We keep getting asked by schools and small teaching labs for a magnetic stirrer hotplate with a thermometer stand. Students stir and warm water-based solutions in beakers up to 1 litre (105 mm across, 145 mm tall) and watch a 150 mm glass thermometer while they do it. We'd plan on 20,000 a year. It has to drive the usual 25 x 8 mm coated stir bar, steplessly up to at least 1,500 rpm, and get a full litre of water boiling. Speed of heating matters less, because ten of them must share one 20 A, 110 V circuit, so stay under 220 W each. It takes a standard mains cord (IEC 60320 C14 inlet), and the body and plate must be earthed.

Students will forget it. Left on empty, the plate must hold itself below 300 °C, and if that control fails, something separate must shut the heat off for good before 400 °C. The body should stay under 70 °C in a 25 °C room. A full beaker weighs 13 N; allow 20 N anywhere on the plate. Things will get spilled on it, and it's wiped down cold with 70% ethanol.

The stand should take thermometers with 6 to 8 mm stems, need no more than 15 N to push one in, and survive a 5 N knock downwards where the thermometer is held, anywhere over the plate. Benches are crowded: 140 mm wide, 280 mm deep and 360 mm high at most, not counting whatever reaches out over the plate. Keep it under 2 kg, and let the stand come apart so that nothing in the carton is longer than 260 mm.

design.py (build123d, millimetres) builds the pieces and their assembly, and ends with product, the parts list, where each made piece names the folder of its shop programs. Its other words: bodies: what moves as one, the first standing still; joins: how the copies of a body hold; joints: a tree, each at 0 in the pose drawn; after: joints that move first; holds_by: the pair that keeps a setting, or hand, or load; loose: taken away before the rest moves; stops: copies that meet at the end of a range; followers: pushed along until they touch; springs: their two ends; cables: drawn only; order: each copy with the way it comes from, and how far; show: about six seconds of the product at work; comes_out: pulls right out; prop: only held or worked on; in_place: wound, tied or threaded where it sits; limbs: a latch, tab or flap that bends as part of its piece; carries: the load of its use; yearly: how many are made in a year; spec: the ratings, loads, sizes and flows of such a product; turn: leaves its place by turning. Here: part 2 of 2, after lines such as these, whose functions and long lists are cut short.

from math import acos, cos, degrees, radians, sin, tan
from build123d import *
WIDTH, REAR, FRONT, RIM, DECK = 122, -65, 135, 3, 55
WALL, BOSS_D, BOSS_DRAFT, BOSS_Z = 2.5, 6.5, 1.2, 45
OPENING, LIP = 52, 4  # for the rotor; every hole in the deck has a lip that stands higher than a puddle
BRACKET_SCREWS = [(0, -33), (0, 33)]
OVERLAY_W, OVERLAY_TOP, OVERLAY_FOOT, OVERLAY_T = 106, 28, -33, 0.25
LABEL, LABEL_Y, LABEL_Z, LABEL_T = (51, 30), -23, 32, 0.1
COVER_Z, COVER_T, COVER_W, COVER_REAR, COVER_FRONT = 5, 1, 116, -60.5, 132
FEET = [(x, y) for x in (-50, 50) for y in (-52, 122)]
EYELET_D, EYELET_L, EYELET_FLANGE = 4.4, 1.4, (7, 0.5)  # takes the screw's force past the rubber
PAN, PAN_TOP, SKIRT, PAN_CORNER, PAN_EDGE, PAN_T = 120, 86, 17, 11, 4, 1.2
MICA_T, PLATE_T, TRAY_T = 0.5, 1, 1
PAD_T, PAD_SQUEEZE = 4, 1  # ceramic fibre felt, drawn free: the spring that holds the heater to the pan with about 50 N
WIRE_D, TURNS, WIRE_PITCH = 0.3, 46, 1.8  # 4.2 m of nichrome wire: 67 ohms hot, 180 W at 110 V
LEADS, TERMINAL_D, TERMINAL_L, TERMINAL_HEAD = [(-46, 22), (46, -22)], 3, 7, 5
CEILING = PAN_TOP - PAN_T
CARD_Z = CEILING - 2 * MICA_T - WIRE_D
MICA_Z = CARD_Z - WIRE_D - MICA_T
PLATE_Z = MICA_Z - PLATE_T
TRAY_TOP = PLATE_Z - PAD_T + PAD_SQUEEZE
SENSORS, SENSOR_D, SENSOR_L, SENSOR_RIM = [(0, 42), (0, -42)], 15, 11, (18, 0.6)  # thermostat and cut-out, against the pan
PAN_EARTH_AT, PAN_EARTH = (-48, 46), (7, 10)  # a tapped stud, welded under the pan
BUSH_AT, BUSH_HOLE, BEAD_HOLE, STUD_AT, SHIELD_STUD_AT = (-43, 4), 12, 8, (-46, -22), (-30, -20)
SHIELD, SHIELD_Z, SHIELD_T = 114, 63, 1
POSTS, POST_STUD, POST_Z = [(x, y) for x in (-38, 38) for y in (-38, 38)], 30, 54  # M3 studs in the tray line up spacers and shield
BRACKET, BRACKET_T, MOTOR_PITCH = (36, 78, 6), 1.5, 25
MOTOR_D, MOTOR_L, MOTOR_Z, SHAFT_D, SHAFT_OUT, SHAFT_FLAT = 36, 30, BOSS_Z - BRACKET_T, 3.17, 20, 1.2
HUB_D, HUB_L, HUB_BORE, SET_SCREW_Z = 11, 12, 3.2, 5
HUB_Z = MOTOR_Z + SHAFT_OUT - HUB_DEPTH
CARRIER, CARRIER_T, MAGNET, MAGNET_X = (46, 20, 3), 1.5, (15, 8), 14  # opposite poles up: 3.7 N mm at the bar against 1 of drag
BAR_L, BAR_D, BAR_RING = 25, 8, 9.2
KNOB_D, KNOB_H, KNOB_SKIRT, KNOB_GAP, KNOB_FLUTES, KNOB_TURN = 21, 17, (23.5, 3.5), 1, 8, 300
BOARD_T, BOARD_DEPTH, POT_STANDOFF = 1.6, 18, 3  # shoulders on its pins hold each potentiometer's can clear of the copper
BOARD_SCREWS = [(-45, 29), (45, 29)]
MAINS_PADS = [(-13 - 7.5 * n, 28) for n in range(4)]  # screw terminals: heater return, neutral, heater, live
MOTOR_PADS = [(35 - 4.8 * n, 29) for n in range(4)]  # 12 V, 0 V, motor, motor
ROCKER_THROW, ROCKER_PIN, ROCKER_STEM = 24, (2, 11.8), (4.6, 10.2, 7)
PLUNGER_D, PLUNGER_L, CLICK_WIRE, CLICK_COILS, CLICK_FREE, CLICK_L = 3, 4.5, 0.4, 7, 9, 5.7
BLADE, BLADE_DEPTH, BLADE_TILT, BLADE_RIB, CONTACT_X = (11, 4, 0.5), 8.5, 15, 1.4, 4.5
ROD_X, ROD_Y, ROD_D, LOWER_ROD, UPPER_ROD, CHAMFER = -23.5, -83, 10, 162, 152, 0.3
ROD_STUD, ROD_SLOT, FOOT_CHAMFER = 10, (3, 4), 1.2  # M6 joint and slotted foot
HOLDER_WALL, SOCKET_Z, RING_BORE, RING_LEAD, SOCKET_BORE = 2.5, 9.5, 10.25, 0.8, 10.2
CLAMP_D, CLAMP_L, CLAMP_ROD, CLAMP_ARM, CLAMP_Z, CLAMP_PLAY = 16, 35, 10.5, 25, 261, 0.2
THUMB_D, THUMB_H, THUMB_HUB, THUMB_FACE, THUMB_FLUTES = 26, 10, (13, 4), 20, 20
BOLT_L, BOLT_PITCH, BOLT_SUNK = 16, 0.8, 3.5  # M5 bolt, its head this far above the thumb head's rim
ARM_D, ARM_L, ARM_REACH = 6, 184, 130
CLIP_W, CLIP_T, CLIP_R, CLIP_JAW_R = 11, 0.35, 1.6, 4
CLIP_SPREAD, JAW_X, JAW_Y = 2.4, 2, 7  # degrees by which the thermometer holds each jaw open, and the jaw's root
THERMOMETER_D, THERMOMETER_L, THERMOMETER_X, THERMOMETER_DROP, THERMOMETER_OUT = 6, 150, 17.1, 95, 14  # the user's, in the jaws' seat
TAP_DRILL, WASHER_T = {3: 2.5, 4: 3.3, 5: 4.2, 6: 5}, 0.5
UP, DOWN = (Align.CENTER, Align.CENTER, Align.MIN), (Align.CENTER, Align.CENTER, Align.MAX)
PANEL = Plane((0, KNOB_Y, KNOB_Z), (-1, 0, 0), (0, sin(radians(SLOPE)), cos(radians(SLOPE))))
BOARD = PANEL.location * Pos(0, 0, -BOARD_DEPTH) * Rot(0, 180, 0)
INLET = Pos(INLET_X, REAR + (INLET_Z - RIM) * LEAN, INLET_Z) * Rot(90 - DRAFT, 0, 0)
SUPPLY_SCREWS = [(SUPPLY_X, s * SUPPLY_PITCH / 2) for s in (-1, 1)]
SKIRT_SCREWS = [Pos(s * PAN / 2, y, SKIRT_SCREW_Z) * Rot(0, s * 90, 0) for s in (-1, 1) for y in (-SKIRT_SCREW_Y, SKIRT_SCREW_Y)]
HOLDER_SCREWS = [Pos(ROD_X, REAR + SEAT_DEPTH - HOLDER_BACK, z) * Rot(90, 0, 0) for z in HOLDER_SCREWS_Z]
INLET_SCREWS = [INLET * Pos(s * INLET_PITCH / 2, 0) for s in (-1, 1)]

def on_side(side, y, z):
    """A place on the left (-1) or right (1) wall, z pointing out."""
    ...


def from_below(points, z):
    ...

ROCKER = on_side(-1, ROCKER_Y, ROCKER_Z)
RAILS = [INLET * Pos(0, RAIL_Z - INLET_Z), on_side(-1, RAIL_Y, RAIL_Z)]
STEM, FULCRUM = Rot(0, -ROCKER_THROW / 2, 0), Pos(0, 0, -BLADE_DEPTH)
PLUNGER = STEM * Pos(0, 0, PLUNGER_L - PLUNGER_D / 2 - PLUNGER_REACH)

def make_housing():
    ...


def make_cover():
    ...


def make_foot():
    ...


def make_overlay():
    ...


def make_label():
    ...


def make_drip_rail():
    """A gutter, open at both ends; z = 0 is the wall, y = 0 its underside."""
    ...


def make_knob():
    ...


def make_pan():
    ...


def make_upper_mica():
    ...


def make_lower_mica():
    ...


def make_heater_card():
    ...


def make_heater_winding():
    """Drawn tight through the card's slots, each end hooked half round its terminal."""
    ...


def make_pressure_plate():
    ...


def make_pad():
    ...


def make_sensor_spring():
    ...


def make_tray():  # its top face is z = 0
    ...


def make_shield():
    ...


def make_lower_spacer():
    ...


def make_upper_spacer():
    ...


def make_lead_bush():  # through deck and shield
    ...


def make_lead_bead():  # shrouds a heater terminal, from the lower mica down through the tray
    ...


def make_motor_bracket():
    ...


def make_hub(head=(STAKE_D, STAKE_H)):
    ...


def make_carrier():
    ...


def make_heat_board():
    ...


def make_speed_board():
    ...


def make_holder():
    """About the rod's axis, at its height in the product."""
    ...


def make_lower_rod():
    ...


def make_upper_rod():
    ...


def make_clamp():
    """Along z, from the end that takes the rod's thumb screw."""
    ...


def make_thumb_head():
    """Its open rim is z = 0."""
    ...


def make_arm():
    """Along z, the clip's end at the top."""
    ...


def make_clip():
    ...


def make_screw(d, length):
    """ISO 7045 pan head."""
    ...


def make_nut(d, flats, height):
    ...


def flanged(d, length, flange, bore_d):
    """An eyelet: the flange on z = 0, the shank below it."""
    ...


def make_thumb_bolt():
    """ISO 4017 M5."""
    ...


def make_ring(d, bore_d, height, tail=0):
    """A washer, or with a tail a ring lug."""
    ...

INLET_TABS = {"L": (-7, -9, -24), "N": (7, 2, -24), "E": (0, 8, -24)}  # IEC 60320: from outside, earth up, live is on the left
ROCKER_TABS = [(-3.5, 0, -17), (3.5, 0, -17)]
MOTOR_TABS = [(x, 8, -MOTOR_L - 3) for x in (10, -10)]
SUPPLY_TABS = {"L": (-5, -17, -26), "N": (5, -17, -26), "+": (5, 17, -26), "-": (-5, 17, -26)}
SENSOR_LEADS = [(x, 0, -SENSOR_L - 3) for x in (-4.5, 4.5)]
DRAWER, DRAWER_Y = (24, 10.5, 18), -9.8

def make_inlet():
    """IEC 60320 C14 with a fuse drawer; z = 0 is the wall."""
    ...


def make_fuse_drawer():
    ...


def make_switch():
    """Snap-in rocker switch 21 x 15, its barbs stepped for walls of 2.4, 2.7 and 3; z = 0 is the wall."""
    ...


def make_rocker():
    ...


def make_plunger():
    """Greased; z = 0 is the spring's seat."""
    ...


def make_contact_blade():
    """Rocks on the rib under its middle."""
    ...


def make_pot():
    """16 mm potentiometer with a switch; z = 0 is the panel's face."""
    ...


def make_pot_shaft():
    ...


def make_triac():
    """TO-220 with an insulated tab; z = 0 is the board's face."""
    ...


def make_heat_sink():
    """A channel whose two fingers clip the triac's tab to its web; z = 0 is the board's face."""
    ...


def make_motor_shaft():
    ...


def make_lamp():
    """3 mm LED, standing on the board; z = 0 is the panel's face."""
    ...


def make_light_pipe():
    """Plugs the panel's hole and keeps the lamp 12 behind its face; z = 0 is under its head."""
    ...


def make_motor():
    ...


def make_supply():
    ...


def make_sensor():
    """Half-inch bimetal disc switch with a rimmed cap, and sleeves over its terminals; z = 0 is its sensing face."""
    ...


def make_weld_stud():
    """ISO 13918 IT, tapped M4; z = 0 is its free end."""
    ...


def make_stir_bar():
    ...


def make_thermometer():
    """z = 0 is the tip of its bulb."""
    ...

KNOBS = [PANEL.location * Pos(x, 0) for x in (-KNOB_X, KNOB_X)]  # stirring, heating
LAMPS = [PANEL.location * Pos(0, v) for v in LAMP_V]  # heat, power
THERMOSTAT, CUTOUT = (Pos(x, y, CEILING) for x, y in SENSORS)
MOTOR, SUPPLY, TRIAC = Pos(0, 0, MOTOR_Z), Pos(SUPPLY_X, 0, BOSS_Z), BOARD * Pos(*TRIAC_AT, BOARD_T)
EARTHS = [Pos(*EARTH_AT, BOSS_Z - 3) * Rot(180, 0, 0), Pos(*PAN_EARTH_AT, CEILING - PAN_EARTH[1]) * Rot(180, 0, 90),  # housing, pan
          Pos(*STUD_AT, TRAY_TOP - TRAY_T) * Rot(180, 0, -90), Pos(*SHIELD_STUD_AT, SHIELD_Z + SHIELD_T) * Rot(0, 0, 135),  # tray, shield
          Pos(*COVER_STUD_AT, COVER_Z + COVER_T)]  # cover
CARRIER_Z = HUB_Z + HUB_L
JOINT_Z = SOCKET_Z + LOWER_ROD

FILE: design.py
OFF_CENTRE = CLAMP_PLAY / 2 - 0.02  # each thumb screw pushes its rod to the far wall of the bore
CLAMP_Y = ROD_Y - CLAMP_ROD - OFF_CENTRE
ARM_Y = CLAMP_Y + CLAMP_ARM - OFF_CENTRE
CLIP = Pos(ROD_X + ARM_REACH, ARM_Y, CLAMP_Z)
THERMOMETER = CLIP * Pos(THERMOMETER_X, 0)
BOLTS = [Pos(ROD_X, ROD_Y - ROD_D / 2 - BOLT_L, CLAMP_Z) * Rot(90, 0, 0), Pos(ROD_X, ARM_Y + ARM_D / 2 + BOLT_L, CLAMP_Z) * Rot(-90, 0, 0)]

if __name__ == "__main__":
    m3x5, m3x6, m3x8, m4x8, m4x16 = make_screw(3, 5), make_screw(3, 6), make_screw(3, 8), make_screw(4, 8), make_screw(4, 16)
    foot, knob, thumb_head, thumb_bolt = make_foot(), make_knob(), make_thumb_head(), make_thumb_bolt()
    lower_spacer, upper_spacer, pot, lamp = make_lower_spacer(), make_upper_spacer(), make_pot(), make_lamp()
    pot_shaft, pot_nut, m3_nut = make_pot_shaft(), make_nut(7, 10, 2), make_nut(3, 5.5, 2.4)
    lug, lock_washer = make_ring(8, 4.3, 0.8, 12), make_ring(8, 4.3, WASHER_T)
    magnet, sensor = Cylinder(MAGNET[0] / 2, MAGNET[1], align=UP), make_sensor()
    assembly = Compound(children=[
        Location() * make_housing(),  # Housing-1
        Pos(0, 0, COVER_Z) * make_cover(),  # Cover-1
        *[Pos(p) * foot for p in FEET],  # Foot
        *[p * flanged(EYELET_D, EYELET_L, EYELET_FLANGE, 3.2) for p in from_below(FEET, COVER_Z - EYELET_L)],  # Foot eyelet
        *[p * make_screw(3, 10) for p in from_below(FEET, COVER_Z - EYELET_L - EYELET_FLANGE[1])],  # Foot screw
        PANEL.location * make_overlay(),  # Overlay-1
        on_side(1, LABEL_Y, LABEL_Z) * make_label(),  # Label-1
        *[p * make_drip_rail() for p in RAILS],  # Drip rail
        Pos(0, 0, PAN_TOP - SKIRT) * make_pan(),  # Pan-1
        EARTHS[1] * make_weld_stud(),  # Pan earth stud-1
        Pos(0, 0, CEILING - MICA_T) * make_upper_mica(),  # Upper mica-1
        Pos(0, 0, CARD_Z) * make_heater_card(),  # Heater card-1
        Pos(0, 0, CARD_Z) * make_heater_winding(),  # Heater winding-1
        *[Pos(x, y, CARD_Z + MICA_T) * flanged(TERMINAL_D, TERMINAL_L, (TERMINAL_HEAD, WIRE_D), 2.4) for x, y in LEADS],  # Heater terminal
        Pos(0, 0, MICA_Z) * make_lower_mica(),  # Lower mica-1
        Pos(0, 0, PLATE_Z) * make_pressure_plate(),  # Pressure plate-1
        Pos(0, 0, TRAY_TOP - PAD_SQUEEZE / 2) * make_pad(),  # Thermal pad-1
        Pos(0, 0, TRAY_TOP) * make_tray(),  # Tray-1
        *[p * Cylinder(1.5, POST_STUD, align=UP) for p in from_below(POSTS, TRAY_TOP)],  # Tray stud
        *[p * m3x5 for p in SKIRT_SCREWS],  # Skirt screw
        THERMOSTAT * sensor,  # Thermostat-1
        CUTOUT * sensor,  # Thermal cut-out-1
        *[Pos(x, y, TRAY_TOP) * make_sensor_spring() for x, y in SENSORS],  # Sensor spring
        Pos(0, 0, SHIELD_Z) * make_shield(),  # Heat shield-1
        *[Pos(x, y, DECK + LIP) * lower_spacer for x, y in POSTS],  # Lower spacer
        *[Pos(x, y, SHIELD_Z + SHIELD_T) * upper_spacer for x, y in POSTS],  # Upper spacer
        *[p * make_ring(7, 3.2, WASHER_T) for p in from_below(POSTS, POST_Z)],  # Tray washer
        *[p * m3_nut for p in from_below(POSTS, POST_Z - WASHER_T)],  # Tray nut
        Pos(*BUSH_AT, DECK + LIP) * make_lead_bush(),  # Lead bush-1
        *[Pos(x, y, TRAY_TOP) * make_lead_bead() for x, y in LEADS],  # Lead bead
        MOTOR * make_motor_bracket(),  # Motor bracket-1
        *[p * m3x6 for p in from_below(BRACKET_SCREWS, MOTOR_Z)],  # Bracket screw
        MOTOR * make_motor(),  # Motor-1
        MOTOR * make_motor_shaft(),  # Motor shaft-1
        *[Pos(s * MOTOR_PITCH / 2, 0, BOSS_Z) * m3x5 for s in (-1, 1)],  # Motor screw
        Pos(0, 0, HUB_Z) * make_hub(),  # Hub-1
        Pos(0, -SHAFT_FLAT - 4, HUB_Z + SET_SCREW_Z) * Rot(90, 0, 0) * Cylinder(1.5, 4, align=DOWN),  # Set screw-1
        Pos(0, 0, CARRIER_Z) * make_carrier(),  # Magnet carrier-1
        *[Pos(s * MAGNET_X, 0, CARRIER_Z + CARRIER_T) * magnet for s in (-1, 1)],  # Magnet
        SUPPLY * make_supply(),  # Power supply-1
        *[p * m3x6 for p in from_below(SUPPLY_SCREWS, BOSS_Z - 1.5)],  # Supply screw
        BOARD * make_heat_board(),  # Heat board-1
        TRIAC * make_triac(),  # Triac-1
        TRIAC * make_heat_sink(),  # Heat sink-1
        BOARD * make_speed_board(),  # Speed board-1
        *[BOARD * Pos(x, y, BOARD_T) * m3x6 for x, y in BOARD_SCREWS],  # Board screw
        KNOBS[0] * pot,  # Speed pot-1
        KNOBS[0] * pot_shaft,  # Speed pot shaft-1
        KNOBS[1] * pot,  # Heat pot-1
        KNOBS[1] * pot_shaft,  # Heat pot shaft-1
        *[p * pot_nut for p in KNOBS],  # Pot nut
        *[p * Pos(0, 0, KNOB_GAP) * knob for p in KNOBS],  # Knob
        LAMPS[0] * lamp,  # Heat lamp-1
        LAMPS[1] * lamp,  # Power lamp-1
        *[p * Pos(0, 0, OVERLAY_T) * make_light_pipe() for p in LAMPS],  # Light pipe
        INLET * make_inlet(),  # Inlet-1
        INLET * Pos(0, DRAWER_Y, 4) * make_fuse_drawer(),  # Fuse drawer-1
        *[p * Pos(0, 0, 2) * m3x8 for p in INLET_SCREWS],  # Inlet screw
        ROCKER * make_switch(),  # Mains switch-1
        ROCKER * make_rocker(),  # Rocker-1
        ROCKER * PLUNGER * make_ring(PLUNGER_D, PLUNGER_D - 2 * CLICK_WIRE, CLICK_L),  # Plunger spring-1
        ROCKER * PLUNGER * make_plunger(),  # Plunger-1
        ROCKER * FULCRUM * Rot(0, BLADE_TILT, 0) * make_contact_blade(),  # Contact blade-1
        *[p * lock_washer for p in EARTHS],  # Toothed washer
        *[p * Pos(0, 0, WASHER_T) * lug for p in EARTHS],  # Earth lug
        *[p * Pos(0, 0, 1.3) * m4x8 for p in EARTHS[:2]],  # Earth screw
        *[p * Pos(0, 0, -TRAY_T) * Cylinder(2, 8, align=UP) for p in EARTHS[2:]],  # Earth stud
        *[p * Pos(0, 0, 1.3) * make_nut(4, 7, 3.2) for p in EARTHS[2:]],  # Earth nut
        Pos(ROD_X, ROD_Y) * make_holder(),  # Rod holder-1
        *[p * m4x16 for p in HOLDER_SCREWS],  # Holder screw
        Pos(ROD_X, ROD_Y, SOCKET_Z) * make_lower_rod(),  # Lower rod-1
        Pos(ROD_X, ROD_Y, JOINT_Z) * make_upper_rod(),  # Upper rod-1
        Pos(ROD_X, CLAMP_Y, CLAMP_Z) * Rot(-90, 0, 0) * make_clamp(),  # Cross clamp-1
        *[p * thumb_bolt for p in BOLTS],  # Thumb bolt
        *[p * Pos(0, 0, -BOLT_SUNK) * thumb_head for p in BOLTS],  # Thumb head
        CLIP * Rot(0, 90, 0) * Pos(0, 0, -ARM_L) * make_arm(),  # Arm-1
        CLIP * make_clip(),  # Clip-1
        CLIP * Rot(0, 90, 0) * Pos(0, 0, CLIP_T) * m3x6,  # Clip screw-1
        Pos(0, 0, PAN_TOP + BAR_RING / 2) * make_stir_bar(),  # Stir bar-1
        THERMOMETER * Pos(0, 0, -THERMOMETER_DROP) * make_thermometer(),  # Thermometer-1
    ])


def at(place, point=(0, 0, 0)):
    return list((place * Pos(point)).position)


def way(place, sign=1):
    return list(Plane(place).z_dir * sign)


def copies(name, count):
    return [f"{name}-{n + 1}" for n in range(count)]


def made(folder, material, finish, **more):
    return {"folder": folder, "material": material, "finish": finish, **more}


def thread(male, d, pitch, start, end):
    return [{"male": male, "d": d, "pitch": pitch, "from": [0, 0, start], "to": [0, 0, end]}]


def put(names, way, travel):
    return {"put": [names] if isinstance(names, str) else names, "from": way, "travel": travel}


def wire(colour, *points, d=2):
    """A lead through points, heading at each from the one before to the one after."""
    path = [Vector(p) for p in points]
    heading = [(path[min(n + 1, len(path) - 1)] - path[max(n - 1, 0)]).normalized() for n in range(len(path))]
    return {"d": d, "finish": colour if " " in colour else f"{colour} plastic", "through": [["frame", list(p), list(h)] for p, h in zip(path, heading)]}


def act(name, joint, grip, point, by, curve, hold="Housing-1", source="usual values"):
    return {"act": name, "joint": joint, "from": curve[0][0], "to": curve[-1][0], "grip": grip, "at": point, "hold": hold, "by": by, "curve": curve, "source": source}


def to_pad(point):
    """The way to a wire's pad on the board."""
    return [at(BOARD, (*point, BOARD_T + rise)) for rise in (8, 0)]


def to_terminal(n):
    """The way into a screw terminal of the heat board."""
    return [at(BOARD, (MAINS_PADS[n][0], MAINS_PADS[n][1] + out, BOARD_T + 3)) for out in (12, 3)]


def through_bush(dx, dy):
    return [(BUSH_AT[0] + dx, BUSH_AT[1] + dy, z) for z in (DECK - 8, DECK, SHIELD_Z + 3)]


def heater_end(n):
    return [(*LEADS[n], z) for z in (TRAY_TOP - 9, TRAY_TOP - 5, TRAY_TOP)]


def to_sensor(place, n):
    return [at(place, Vector(SENSOR_LEADS[n]) * 1.25), at(place, SENSOR_LEADS[n])]


ABOVE, BELOW, BEHIND, OUT, IN = [0, 0, 1], [0, 0, -1], [0, -1, 0], way(KNOBS[0]), way(BOARD)
LOWEST, ARM_HOME = PAN_TOP + THUMB_D / 2 - CLAMP_Z, CLAMP_D / 2 - ARM_REACH
CONTROLS = [("Heat", "Heat lamp"), ("Speed", "Power lamp")]
JAWS = {"front jaw": 1, "rear jaw": -1}
MOTOR_NAME = "DC motor 36 x 30, 12 V 10 W, 3000 rpm unloaded"
SPEED_POT = "potentiometer 16 mm 50k with switch, 300 degrees, knurled split shaft"
HEAT_POT = "potentiometer 16 mm 250k with switch 250 V 3 A, 300 degrees, knurled split shaft"
INLET_NAME = "mains inlet IEC 60320 C14 with fuse drawer and fuse 5 x 20 F3.15 A"
SWITCH_NAME = ("snap-in rocker switch 21 x 15, 250 V 6 A, operating force 5 N, for walls to 3; "
               f"its compression spring: wire {CLICK_WIRE}, {CLICK_COILS} active coils, 2.1 N/mm, free length {CLICK_FREE}")
LIVE, NEUTRAL, EARTH = (at(INLET, INLET_TABS[k]) for k in "LNE")
SWITCHED = at(ROCKER, ROCKER_TABS[1])
LUGS = [at(p, (12, 0, 0.9)) for p in EARTHS]

product = {
    "name": "Magnetic stirrer hotplate with stand, 1 L",
    "yearly": 20000,
    "pieces": {
        "Housing": made("housing", "aluminium A380", "#f4f4f6 paint"),
        "Cover": made("cover", "galvanised steel DX51D", "zinc steel"),
        "Foot": made("foot", "rubber NBR", "black rubber"),
        "Overlay": made("overlay", "polyester film", "#1c4a9a plastic"),  # its print includes the hot-surface warning, along the top edge
        "Label": made("label", "polyester film", "#dcdde2 plastic"),
        "Drip rail": made("drip_rail", "ABS", "#f4f4f6 plastic"),
        "Knob": made("knob", "ABS", "black plastic"),
        "Pan": made("pan", "aluminium 3003-H14", "aluminium"),
        "Upper mica": made("upper_mica", "mica sheet", "#b9ab8c plastic"),
        "Heater card": made("heater_card", "mica sheet", "#b9ab8c plastic"),
        "Heater winding": made("heater_winding", "nichrome", "steel", flexible=True),
        "Lower mica": made("lower_mica", "mica sheet", "#b9ab8c plastic"),
        "Pressure plate": made("pressure_plate", "aluminium 3003-H14", "aluminium"),
        "Thermal pad": made("thermal_pad", "felt", "white"),  # needled ceramic fibre without binder, good to 1000 C
        "Sensor spring": made("sensor_spring", "stainless steel 304", "stainless steel"),
        "Tray": made("tray", "stainless steel 304", "stainless steel"),
        "Heat shield": made("heat_shield", "aluminium 5052-H32", "dark grey paint"),  # its underside stays bright, and sheds little heat on the housing
        "Lower spacer": made("lower_spacer", "ceramic steatite", "#ebe6d8 ceramic"),
        "Upper spacer": made("upper_spacer", "ceramic steatite", "#ebe6d8 ceramic"),
        "Lead bush": made("lead_bush", "ceramic steatite", "#ebe6d8 ceramic"),
        "Lead bead": made("lead_bead", "ceramic steatite", "#ebe6d8 ceramic"),
        "Motor bracket": made("motor_bracket", "galvanised steel DX51D", "zinc steel"),
        "Hub": made("hub", "brass C260", "brass", set=True),
        "Magnet carrier": made("magnet_carrier", "galvanised steel DX51D", "zinc steel"),
        "Heat board": made("heat_board", "FR4", "green"),
        "Speed board": made("speed_board", "FR4", "green"),
        "Rod holder": made("rod_holder", "PA6-GF30", "#a4a6a8 plastic"),
        "Lower rod": made("lower_rod", "stainless steel 303", "stainless steel", threads=thread(False, 6, 1, LOWER_ROD, LOWER_ROD - ROD_STUD - 2)),
        "Upper rod": made("upper_rod", "stainless steel 303", "stainless steel", threads=thread(True, 6, 1, -2, -ROD_STUD)),
        "Cross clamp": made("cross_clamp", "brass C360", "chrome"),
        "Thumb head": made("thumb_head", "ABS", "#09a0e0 plastic"),
        "Arm": made("arm", "stainless steel 303", "stainless steel"),
        "Clip": made("clip", "stainless spring steel 301", "stainless steel", flexible=True),
        "Foot screw": {"bought": "ISO7045 M3x10"},
        "Foot eyelet": {"bought": "flanged eyelet for M3, 4.4 x 1.4", "material": "steel", "finish": "zinc steel"},
        "Skirt screw": {"bought": "ISO7045 M3x5", "finish": "stainless steel"},
        "Tray stud": {"bought": f"STUD M3x{POST_STUD}", "material": "stainless steel 420", "finish": "stainless steel"},  # the hardened kind, which clinches in 304
        "Tray washer": {"bought": "DIN137 M3", "finish": "stainless steel"},
        "Tray nut": {"bought": "ISO4032 M3", "finish": "stainless steel"},
        "Heater terminal": {"bought": "crimp eyelet 3 x 7, head 5, nickel", "material": "nickel alloy 200", "finish": "nickel"},
        "Pan earth stud": {"bought": "tapped weld stud ISO 13918 IT, M4, 7 x 10", "material": "aluminium 5052-H32", "finish": "aluminium",
                           "threads": thread(False, 4, 0.7, 0, 2 - PAN_EARTH[1])},
        "Bracket screw": {"bought": "ISO7045 M3x6 with locking patch"},
        "Motor screw": {"bought": "ISO7045 M3x5 with locking patch"},
        "Supply screw": {"bought": "ISO7045 M3x6"},
        "Board screw": {"bought": "ISO7045 M3x6"},
        "Inlet screw": {"bought": "ISO7045 M3x8"},
        "Holder screw": {"bought": "ISO7045 M4x16"},
        "Clip screw": {"bought": "ISO7045 M3x6", "finish": "stainless steel"},
        "Set screw": {"bought": "ISO4026 M3x4 with locking patch"},
        "Thumb bolt": {"bought": f"ISO4017 M5x{BOLT_L}", "finish": "stainless steel"},
        "Earth screw": {"bought": "ISO7045 M4x8"},
        "Earth stud": {"bought": "STUD M4x8", "material": "stainless steel 420", "finish": "stainless steel"},  # hardened likewise
        "Earth nut": {"bought": "ISO4032 M4"},
        "Toothed washer": {"bought": "toothed lock washer DIN 6798 A4.3", "material": "steel", "finish": "zinc steel"},
        "Earth lug": {"bought": "earth ring terminal M4", "material": "brass", "finish": "brass"},
        "Pot nut": {"bought": "bush nut M7 x 0.75", "material": "steel", "finish": "zinc steel", "threads": thread(False, 7, 0.75, 0, 2)},
        "Speed pot": {"bought": SPEED_POT, "finish": "zinc steel", "grams": 9, "threads": thread(True, 7, 0.75, -WALL, 4)},
        "Speed pot shaft": {"bought": SPEED_POT, "finish": "aluminium", "grams": 2},
        "Heat pot": {"bought": HEAT_POT, "finish": "zinc steel", "grams": 9, "threads": thread(True, 7, 0.75, -WALL, 4)},
        "Heat pot shaft": {"bought": HEAT_POT, "finish": "aluminium", "grams": 2},
        "Triac": {"bought": "triac BTA16-600SW, TO-220 with insulated tab", "finish": "black plastic", "grams": 2.3},
        "Heat sink": {"bought": "clip-on heat sink for TO-220, 14.5 x 12.7 x 19, 27 K/W", "material": "aluminium", "finish": "black anodised aluminium", "grams": 1.5},
        "Heat lamp": {"bought": "red LED 3 mm", "finish": "clear", "grams": 0.3},
        "Power lamp": {"bought": "green LED 3 mm", "finish": "clear", "grams": 0.3},
        "Light pipe": {"bought": "press-in panel light pipe 3 x 12.7, ribbed", "material": "PC V0", "finish": "clear", "grams": 0.1},
        "Motor": {"bought": MOTOR_NAME, "finish": "zinc steel", "grams": 120,
                  "threads": [{"male": False, "d": 3, "pitch": 0.5, "from": [x, 0, 0], "to": [x, 0, -5]} for x in (-MOTOR_PITCH / 2, MOTOR_PITCH / 2)]},
        "Motor shaft": {"bought": MOTOR_NAME, "finish": "steel", "grams": 2.5},
        "Magnet": {"bought": "samarium cobalt disc magnet 15 x 8, 300 C", "material": "magnet SmCo", "finish": "nickel", "grams": 11.9},
        "Power supply": {"bought": "enclosed switching power supply 100-240 V AC to 12 V DC 12 W", "finish": "black plastic", "grams": 55},
        "Thermostat": {"bought": "ceramic bimetal thermostat 250 V 10 A, opens at 250 C, self-resetting, sleeved leads", "material": "ceramic", "finish": "white", "grams": 6},
        "Thermal cut-out": {"bought": "ceramic bimetal thermal cut-out 250 V 10 A, opens at 330 C and stays open, sleeved leads", "material": "ceramic", "finish": "white", "grams": 6},
        "Inlet": {"bought": INLET_NAME, "finish": "black plastic", "grams": 14},
        "Fuse drawer": {"bought": INLET_NAME, "finish": "black plastic", "grams": 3},
        "Mains switch": {"bought": SWITCH_NAME, "finish": "black plastic", "grams": 3},
        "Rocker": {"bought": SWITCH_NAME, "finish": "black plastic", "grams": 1},
        "Plunger": {"bought": SWITCH_NAME, "material": "PA6 V0", "finish": "white plastic", "grams": 0.03},
        "Plunger spring": {"bought": SWITCH_NAME, "material": "spring steel", "finish": "steel", "grams": 0.07},
        "Contact blade": {"bought": SWITCH_NAME, "material": "brass C260", "finish": "silver", "grams": 0.2},
        "Stir bar": {"bought": "octagonal magnetic stir bar 25 x 8 with pivot ring", "material": "PTFE over an iron alloy (alnico) magnet", "finish": "white plastic", "grams": 4.5},
        "Thermometer": {"bought": f"glass thermometer {THERMOMETER_D} x {THERMOMETER_L}", "material": "glass", "finish": "clear", "grams": 10, "prop": True},
    },
    "bodies": {
        "frame": ["Housing-1"],
        "rotor": ["Motor shaft-1", "Hub-1", "Set screw-1", "Magnet carrier-1", *copies("Magnet", 2), "Stir bar-1"],
        "speed knob": ["Speed pot shaft-1", "Knob-1"],
        "heat knob": ["Heat pot shaft-1", "Knob-2"],
        "rocker": ["Rocker-1", "Plunger spring-1"],
        "plunger": ["Plunger-1"],
        "blade": ["Contact blade-1"],
        "drawer": ["Fuse drawer-1"],
        "stand": ["Lower rod-1", "Upper rod-1"],  # the halves stay screwed together in use
        "clamp": ["Cross clamp-1"],
        "rod screw": ["Thumb bolt-1", "Thumb head-1"],
        "arm screw": ["Thumb bolt-2", "Thumb head-2"],
        "arm": ["Arm-1", "Clip-1", "Clip screw-1"],
        "thermometer": ["Thermometer-1"],
    },
    "joins": [
        ["Overlay-1", "Housing-1", "glue"], ["Label-1", "Housing-1", "glue"], *[[rail, "Housing-1", "glue"] for rail in copies("Drip rail", 2)], ["Mains switch-1", "Housing-1", "snap"],
        ["Earth stud-1", "Tray-1", "press"], ["Earth stud-2", "Heat shield-1", "press"], ["Earth stud-3", "Cover-1", "press"],
        ["Pan earth stud-1", "Pan-1", "weld"], *[[stud, "Tray-1", "press"] for stud in copies("Tray stud", 4)],
        *[[terminal, *on] for terminal in copies("Heater terminal", 2) for on in (("Heater card-1", "press"), ("Heater winding-1", "weld"))],
        *[[pipe, "Housing-1", "press"] for pipe in copies("Light pipe", 2)],
        ["Hub-1", "Magnet carrier-1", "stake"], *[[m, "Magnet carrier-1", "glue"] for m in copies("Magnet", 2)],  # a cement good to 300 C
        *[[f"{part}-1", f"{side} board-1", "solder"] for side, lamp in CONTROLS for part in (f"{side} pot", lamp)],
        ["Triac-1", "Heat board-1", "solder"], ["Heat sink-1", "Triac-1", "clamp"],  # on heat sink compound
        ["Knob-1", "Speed pot shaft-1", "press"], ["Knob-2", "Heat pot shaft-1", "press"],  # the split shafts spring shut a little
        ["Stir bar-1", "Magnet-1", "magnet"],
        *[[f"Thumb head-{n}", f"Thumb bolt-{n}", "overmould"] for n in (1, 2)],
    ],

    "joints": [
        {"name": "stir", "type": "hinge", "on": "frame", "moves": "rotor", "at": at(MOTOR), "axis": ABOVE},
        {"name": "speed", "type": "hinge", "on": "frame", "moves": "speed knob", "at": at(KNOBS[0]), "axis": IN, "range": [0, KNOB_TURN], "holds_by": ["Speed pot shaft-1", "Speed pot-1"]},
        {"name": "heat", "type": "hinge", "on": "frame", "moves": "heat knob", "at": at(KNOBS[1]), "axis": IN, "range": [0, KNOB_TURN], "holds_by": ["Heat pot shaft-1", "Heat pot-1"]},
        {"name": "power", "type": "hinge", "on": "frame", "moves": "rocker", "at": at(ROCKER), "axis": list(Plane(ROCKER).y_dir), "range": [0, ROCKER_THROW], "holds_by": ["Plunger-1", "Contact blade-1"]},
        {"name": "plunger", "type": "slide", "on": "rocker", "moves": "plunger", "at": at(ROCKER * PLUNGER), "axis": way(ROCKER * PLUNGER), "range": [0, 1]},
        {"name": "contact", "type": "hinge", "on": "frame", "moves": "blade", "at": at(ROCKER * FULCRUM), "axis": list(-Plane(ROCKER).y_dir), "range": [0, 2 * BLADE_TILT]},
        {"name": "fuse", "type": "slide", "on": "frame", "moves": "drawer", "at": at(INLET, (0, DRAWER_Y, 0)), "axis": way(INLET), "range": [0, DRAWER[2] + 2], "comes_out": True, "holds_by": ["Fuse drawer-1", "Inlet-1"]},
        {"name": "rod", "type": "slide", "on": "frame", "moves": "stand", "at": [ROD_X, ROD_Y, SOCKET_Z], "axis": ABOVE, "range": [0, 50], "comes_out": True},
        {"name": "clamp", "type": "turn-slide", "on": "stand", "moves": "clamp", "at": [ROD_X, ROD_Y, CLAMP_Z], "axis": ABOVE, "range": {"slide": [LOWEST, 75], "turn": [-180, 180]},
         "comes_out": True, "after": {"rod lock": 360}, "holds_by": ["Thumb bolt-1", "Upper rod-1"]},
        {"name": "rod lock", "type": "screw", "on": "clamp", "moves": "rod screw", "at": at(BOLTS[0]), "axis": way(BOLTS[0]), "pitch": BOLT_PITCH, "range": [0, 3600], "comes_out": True},
        {"name": "arm", "type": "turn-slide", "on": "clamp", "moves": "arm", "at": [ROD_X, ARM_Y, CLAMP_Z], "axis": [1, 0, 0], "range": {"slide": [ARM_HOME, 65], "turn": [-180, 180]},
         "comes_out": True, "after": {"arm lock": 360}, "holds_by": ["Thumb bolt-2", "Arm-1"]},
        {"name": "arm lock", "type": "screw", "on": "clamp", "moves": "arm screw", "at": at(BOLTS[1]), "axis": way(BOLTS[1]), "pitch": BOLT_PITCH, "range": [0, 3600], "comes_out": True},
        {"name": "thermometer", "type": "slide", "on": "arm", "moves": "thermometer", "at": at(THERMOMETER), "axis": [1, 0, 0], "range": [0, THERMOMETER_OUT],
         "loose": True, "holds_by": ["Clip-1", "Thermometer-1"]},
    ],
    "followers": [{"joint": "plunger", "between": ["Plunger-1", "Contact blade-1"], "toward": -1},
                  {"joint": "contact", "between": ["Contact blade-1", "Plunger-1"], "toward": 1},  # it tips as the plunger passes its fulcrum
                  *[{"joint": name, "between": [name, "Thermometer-1"], "toward": -1} for name in JAWS]],
    "limbs": [{"name": name, "of": "Clip-1", "box": [[JAW_X, min(0, s * 10), -CLIP_W], [30, max(0, s * 10), CLIP_W]],
               "at": at(CLIP, (JAW_X, s * JAW_Y, 0)), "axis": [0, 0, s], "range": [-CLIP_SPREAD, 7]} for name, s in JAWS.items()],
    "springs": [{"copy": "Plunger spring-1", "from": ["rocker", at(ROCKER * PLUNGER, (0, 0, CLICK_L))], "to": ["plunger", at(ROCKER * PLUNGER)]}],
    "stops": [{"joint": "rod", "at": 0, "between": ["Lower rod-1", "Rod holder-1"]},
              {"joint": "clamp.slide", "at": LOWEST, "between": ["Thumb head-2", "Pan-1"]},
              {"joint": "arm.slide", "at": ARM_HOME, "between": ["Clip-1", "Cross clamp-1"]},
              *[{"joint": "power", "at": end, "between": ["Rocker-1", "Mains switch-1"]} for end in (0, ROCKER_THROW)],
              *[{"joint": "contact", "at": end, "between": ["Contact blade-1", "Mains switch-1"]} for end in (0, 2 * BLADE_TILT)]],
    "carries": [{"on": ["Pan-1"], "newtons": 20}],
    "cables": [
        wire("brown", LIVE, (14, -35, 12), (0, -36, 12), (-34, -37, 17), at(ROCKER, ROCKER_TABS[0])),
        wire("brown", SWITCHED, (-38, -26, 20), (-38, 24, 26), *to_terminal(3)),
        wire("brown", SWITCHED, (-34, -30, 16), (0, -27, 15), (30, -20, 14), at(SUPPLY, SUPPLY_TABS["L"])),
        wire("blue", NEUTRAL, (26, -33, 25), (-20, -22, 25), (-25, 22, 28), *to_terminal(1)),
        wire("blue", NEUTRAL, (36, -34, 22), (44, -27, 14), at(SUPPLY, SUPPLY_TABS["N"])),
        wire("green", EARTH, (20, -34, 33), (-8, -26, 36), LUGS[0]),
        wire("green", EARTH, (18, -36, 30), (9, -42, 16), LUGS[4]),
        wire("green glass fibre", LUGS[0], (-24, -8, 38), *through_bush(-1.7, 1), (-52, 12, 69), (-53, 26, 69), LUGS[1]),
        wire("green glass fibre", LUGS[1], (-53, 24, 75), (-51, 4, 75), LUGS[2]),
        wire("green glass fibre", LUGS[2], (-41, -8, 71), LUGS[3]),
        # The heater's leads pass outside the posts, which keep them from the rotor
        wire("white glass fibre", *to_terminal(2)[::-1], (-34, 30, 40), *through_bush(0, -2), (-52, -12, 67), (-46, -42, 67), (-20, -45, 67), *to_sensor(CUTOUT, 0)),
        wire("white glass fibre", *to_sensor(CUTOUT, 1)[::-1], (20, -45, 67), (44, -43, 67), *heater_end(1)),
        wire("white glass fibre", *heater_end(0)[::-1], (-44, 40, 66), (-34, 45, 67), *to_sensor(THERMOSTAT, 0)),
        wire("white glass fibre", *to_terminal(0)[::-1], (-24, 38, 38), *through_bush(1.7, 1), (-43, 16, 66), (-47, 42, 66), (-34, 49, 66), (0, 49, 66), *to_sensor(THERMOSTAT, 1)),
        wire("red", at(SUPPLY, SUPPLY_TABS["+"]), (45, 26, 15), *to_pad(MOTOR_PADS[0]), d=1.5),
        wire("black", at(SUPPLY, SUPPLY_TABS["-"]), (35, 26, 15), *to_pad(MOTOR_PADS[1]), d=1.5),
        wire("red", at(MOTOR, MOTOR_TABS[0]), (14, 24, 11), *to_pad(MOTOR_PADS[2]), d=1.5),
        wire("black", at(MOTOR, MOTOR_TABS[1]), (0, 24, 11), *to_pad(MOTOR_PADS[3]), d=1.5),
    ],
    "order": [
        put("Housing-1", ABOVE, 0),
        {"group": "hot plate", "steps": [  # built lying on its face
            put("Pan-1", ABOVE, 0),
            *[put(name, BELOW, 25) for name in ("Pan earth stud-1", "Upper mica-1")],
            {"group": "element", "steps": [put("Heater card-1", ABOVE, 0), put(copies("Heater terminal", 2), ABOVE, 10), {"put": ["Heater winding-1"], "in_place": "wound"}]},
            *[put(name, BELOW, 25) for name in ("@element", "Lower mica-1", "Pressure plate-1", "Thermal pad-1", copies("Lead bead", 2),
                                                ["Thermostat-1", "Thermal cut-out-1"], copies("Sensor spring", 2))],
            {"group": "earthed tray", "steps": [put("Tray-1", ABOVE, 0), put(["Earth stud-1", *copies("Tray stud", 4)], ABOVE, 35),
                                                *[put(name, BELOW, 15) for name in ("Toothed washer-3", "Earth lug-3", "Earth nut-1")]]},
            put("@earthed tray", BELOW, 25),
            *[put(name, way(p), 10) for name, p in zip(copies("Skirt screw", 4), SKIRT_SCREWS)],
            {"group": "earthed shield", "steps": [put("Heat shield-1", ABOVE, 0), put("Earth stud-2", BELOW, 15),
                                                  *[put(name, ABOVE, 15) for name in ("Toothed washer-4", "Earth lug-4", "Earth nut-2")]]},
            *[put(name, BELOW, 35) for name in ("Toothed washer-2", "Earth lug-2", "Earth screw-2", copies("Upper spacer", 4), "@earthed shield",
                                                [*copies("Lower spacer", 4), "Lead bush-1"])]]},
        put("@hot plate", ABOVE, 30),
        put(copies("Tray washer", 4), BELOW, 55),
        put(copies("Tray nut", 4), BELOW, 55),
        {"group": "drive", "steps": [
            put(["Motor-1", "Motor shaft-1"], ABOVE, 0),
            put("Motor bracket-1", ABOVE, 30),
            put(copies("Motor screw", 2), ABOVE, 25),
            {"group": "rotor", "steps": [put("Hub-1", ABOVE, 0), put("Magnet carrier-1", ABOVE, 10), put(copies("Magnet", 2), ABOVE, 10)]},
            put("@rotor", ABOVE, 20),
            put("Set screw-1", BEHIND, 20)]},
        put("@drive", BELOW, 75),
        put(copies("Bracket screw", 2), BELOW, 55),
        *[step for (side, lamp), more in zip(CONTROLS, ([put("Triac-1", IN, 10), put("Heat sink-1", IN, 20)], [])) for step in (
            {"group": side, "steps": [put(f"{side} board-1", IN, 0), *more, put([f"{side} pot-1", f"{side} pot shaft-1"], OUT, 10), put(f"{lamp}-1", OUT, 10)]},
            {"put": [f"@{side}"], "path": [[22 * c for c in IN], [0, 0, -50]]})],
        put(copies("Board screw", 2), IN, 55),
        put(copies("Pot nut", 2), OUT, 20),
        put("Overlay-1", OUT, 20),
        put(copies("Light pipe", 2), OUT, 20),
        put(copies("Knob", 2), OUT, 20),
        put("Power supply-1", BELOW, 50),
        put(copies("Supply screw", 2), BELOW, 55),
        put(["Inlet-1", "Fuse drawer-1"], way(INLET), 35),
        put(copies("Inlet screw", 2), way(INLET), 15),
        put(["Mains switch-1", "Rocker-1", "Plunger spring-1", "Plunger-1", "Contact blade-1"], way(ROCKER), 25),
        *[put(name, way(p), 20) for name, p in zip(copies("Drip rail", 2), RAILS)],
        *[put(name, BELOW, 50) for name in ("Toothed washer-1", "Earth lug-1", "Earth screw-1")],
        put("Rod holder-1", BEHIND, 20),
        put(copies("Holder screw", 2), BEHIND, 35),
        {"group": "earthed cover", "steps": [put("Cover-1", ABOVE, 0), put("Earth stud-3", BELOW, 15),
                                             *[put(name, ABOVE, 15) for name in ("Toothed washer-5", "Earth lug-5", "Earth nut-3")]]},
        put("@earthed cover", BELOW, 15),
        put(copies("Foot", 4), BELOW, 10),
        put(copies("Foot eyelet", 4), BELOW, 10),
        put(copies("Foot screw", 4), BELOW, 15),
        put("Label-1", [1, 0, 0], 10),
        put("Lower rod-1", ABOVE, 55),
        put("Upper rod-1", ABOVE, 15),
        put("Cross clamp-1", ABOVE, 80),
        {"group": "thermometer arm", "steps": [put("Clip-1", ABOVE, 0), {"put": ["Clip screw-1"], "path": [[6.5, 0, 0], [0, 0, 15]]}, put("Arm-1", [-1, 0, 0], 10)]},
        put("@thermometer arm", [1, 0, 0], 70),
        *[step for n, p in enumerate(BOLTS, 1) for step in (
            {"group": f"thumb screw {n}", "steps": [put(f"Thumb bolt-{n}", ABOVE, 0), put(f"Thumb head-{n}", way(p), 15)]},  # moulded on
            put(f"@thumb screw {n}", way(p), 15))],
        put("Stir bar-1", ABOVE, 20),
        put("Thermometer-1", [1, 0, 0], THERMOMETER_OUT),
    ],
    "show": [
        {"move": {"power": ROCKER_THROW}, "seconds": 0.4},
        {"light": True, "seconds": 0.3},
        {"move": {"speed": 200, "heat": 160}, "seconds": 1},
        {"move": {"stir": 1800}, "seconds": 2.5, "steady": True},
        {"move": {"rod lock": 360}, "seconds": 0.5},
        {"move": {"clamp.slide": -50, "clamp.turn": 70}, "seconds": 1.3},
    ],
    "spec": {
        "volts": 110, "watts": 190, "rpm": 2000, "grams": 1500, "size": [None, None, 320], "hot": {"Heater winding-1": 400},
        "mates": [],
        "wetted": ["Stir bar-1"], "meets": ["water", "ethanol", "autoclave"], "range_c": [5, 200],  # only the bar is autoclaved
        "loads": [{"on": "Clip-1", "newtons": 5, "way": BELOW, "at": at(CLIP)}],
        "acts": [
            {"act": "set the filled beaker on the plate", "mate": "beaker 1000", "from": 0, "to": 30, "grip": "Pan-1", "at": [0, 0, PAN_TOP], "hold": "Housing-1",
             "by": ["weight"], "curve": [[0, 13], [30, 13]], "source": "worked"},
            act("loosen the rod's thumb screw", "rod lock", "Thumb head-1", at(BOLTS[0], (THUMB_D / 2, 0, 2)), [["Thumb bolt-1", "Upper rod-1"]],
                [[0, 400], [15, 60], [30, 5], [360, 5]], "Cross clamp-1"),
            act("lower the clamp", "clamp.slide", "Thumb head-2", at(BOLTS[1], (THUMB_D / 2, 0, 2)), [["Cross clamp-1", "Upper rod-1"]], [[0, -0.5], [-60, -0.5]]),
            act("swing the arm over the vessel", "clamp.turn", "Arm-1", at(CLIP, (-30, 0, 0)), [["Cross clamp-1", "Upper rod-1"]], [[0, 0.1], [65, 0.1]]),
            act("tighten the rod's thumb screw", "rod lock", "Thumb head-1", at(BOLTS[0], (THUMB_D / 2, 0, 2)), [["Thumb bolt-1", "Upper rod-1"]],
                [[360, 5], [30, 5], [15, 100], [0, 500]], "Cross clamp-1"),
            act("loosen the arm's thumb screw", "arm lock", "Thumb head-2", at(BOLTS[1], (THUMB_D / 2, 0, 2)), [["Thumb bolt-2", "Arm-1"]],
                [[0, 400], [15, 60], [30, 5], [360, 5]], "Cross clamp-1"),
            act("slide the arm", "arm.slide", "Arm-1", at(CLIP, (-30, 0, 0)), [["Arm-1", "Cross clamp-1"]], [[0, 0.5], [-60, 0.2]], "Cross clamp-1"),
            act("press the thermometer into the clip", "thermometer", "Thermometer-1", at(THERMOMETER, (0, 0, 15)), [["Clip-1", "Thermometer-1"]],
                [[THERMOMETER_OUT, 0], [8, 0], [6, 6.5], [3.5, 3], [2, 1], [0.5, 0.6], [0, 1.7]], "Arm-1", "worked"),
            act("switch on", "power", "Rocker-1", at(ROCKER, (6, 0, 5)), ["Plunger spring-1", ["Plunger-1", "Contact blade-1"]],
                [[0, 4.5], [7.5, 3.6], [12, 0.9], [16.5, -1.3], [ROCKER_THROW - 0.5, -2], [ROCKER_THROW, 4.5]], source="worked"),
            *[act(f"turn up the {name}", name, f"Knob-{n + 1}", at(KNOBS[n], (KNOB_D / 2, 0, 10)), ["the switch's own cam", "grease"],
                  [[0, 0], [15, 45], [30, 10], [KNOB_TURN - 3, 10], [KNOB_TURN, 100]]) for n, name in enumerate(("speed", "heat"))],
            act("lever out the fuse drawer", "fuse", "Fuse drawer-1", at(INLET, (0, DRAWER_Y + 4, 3)), ["the inlet's own latch"], [[0, 0], [1, 15], [4, 3], [DRAWER[2], 1]]),  # with a screwdriver
        ],
    },
}
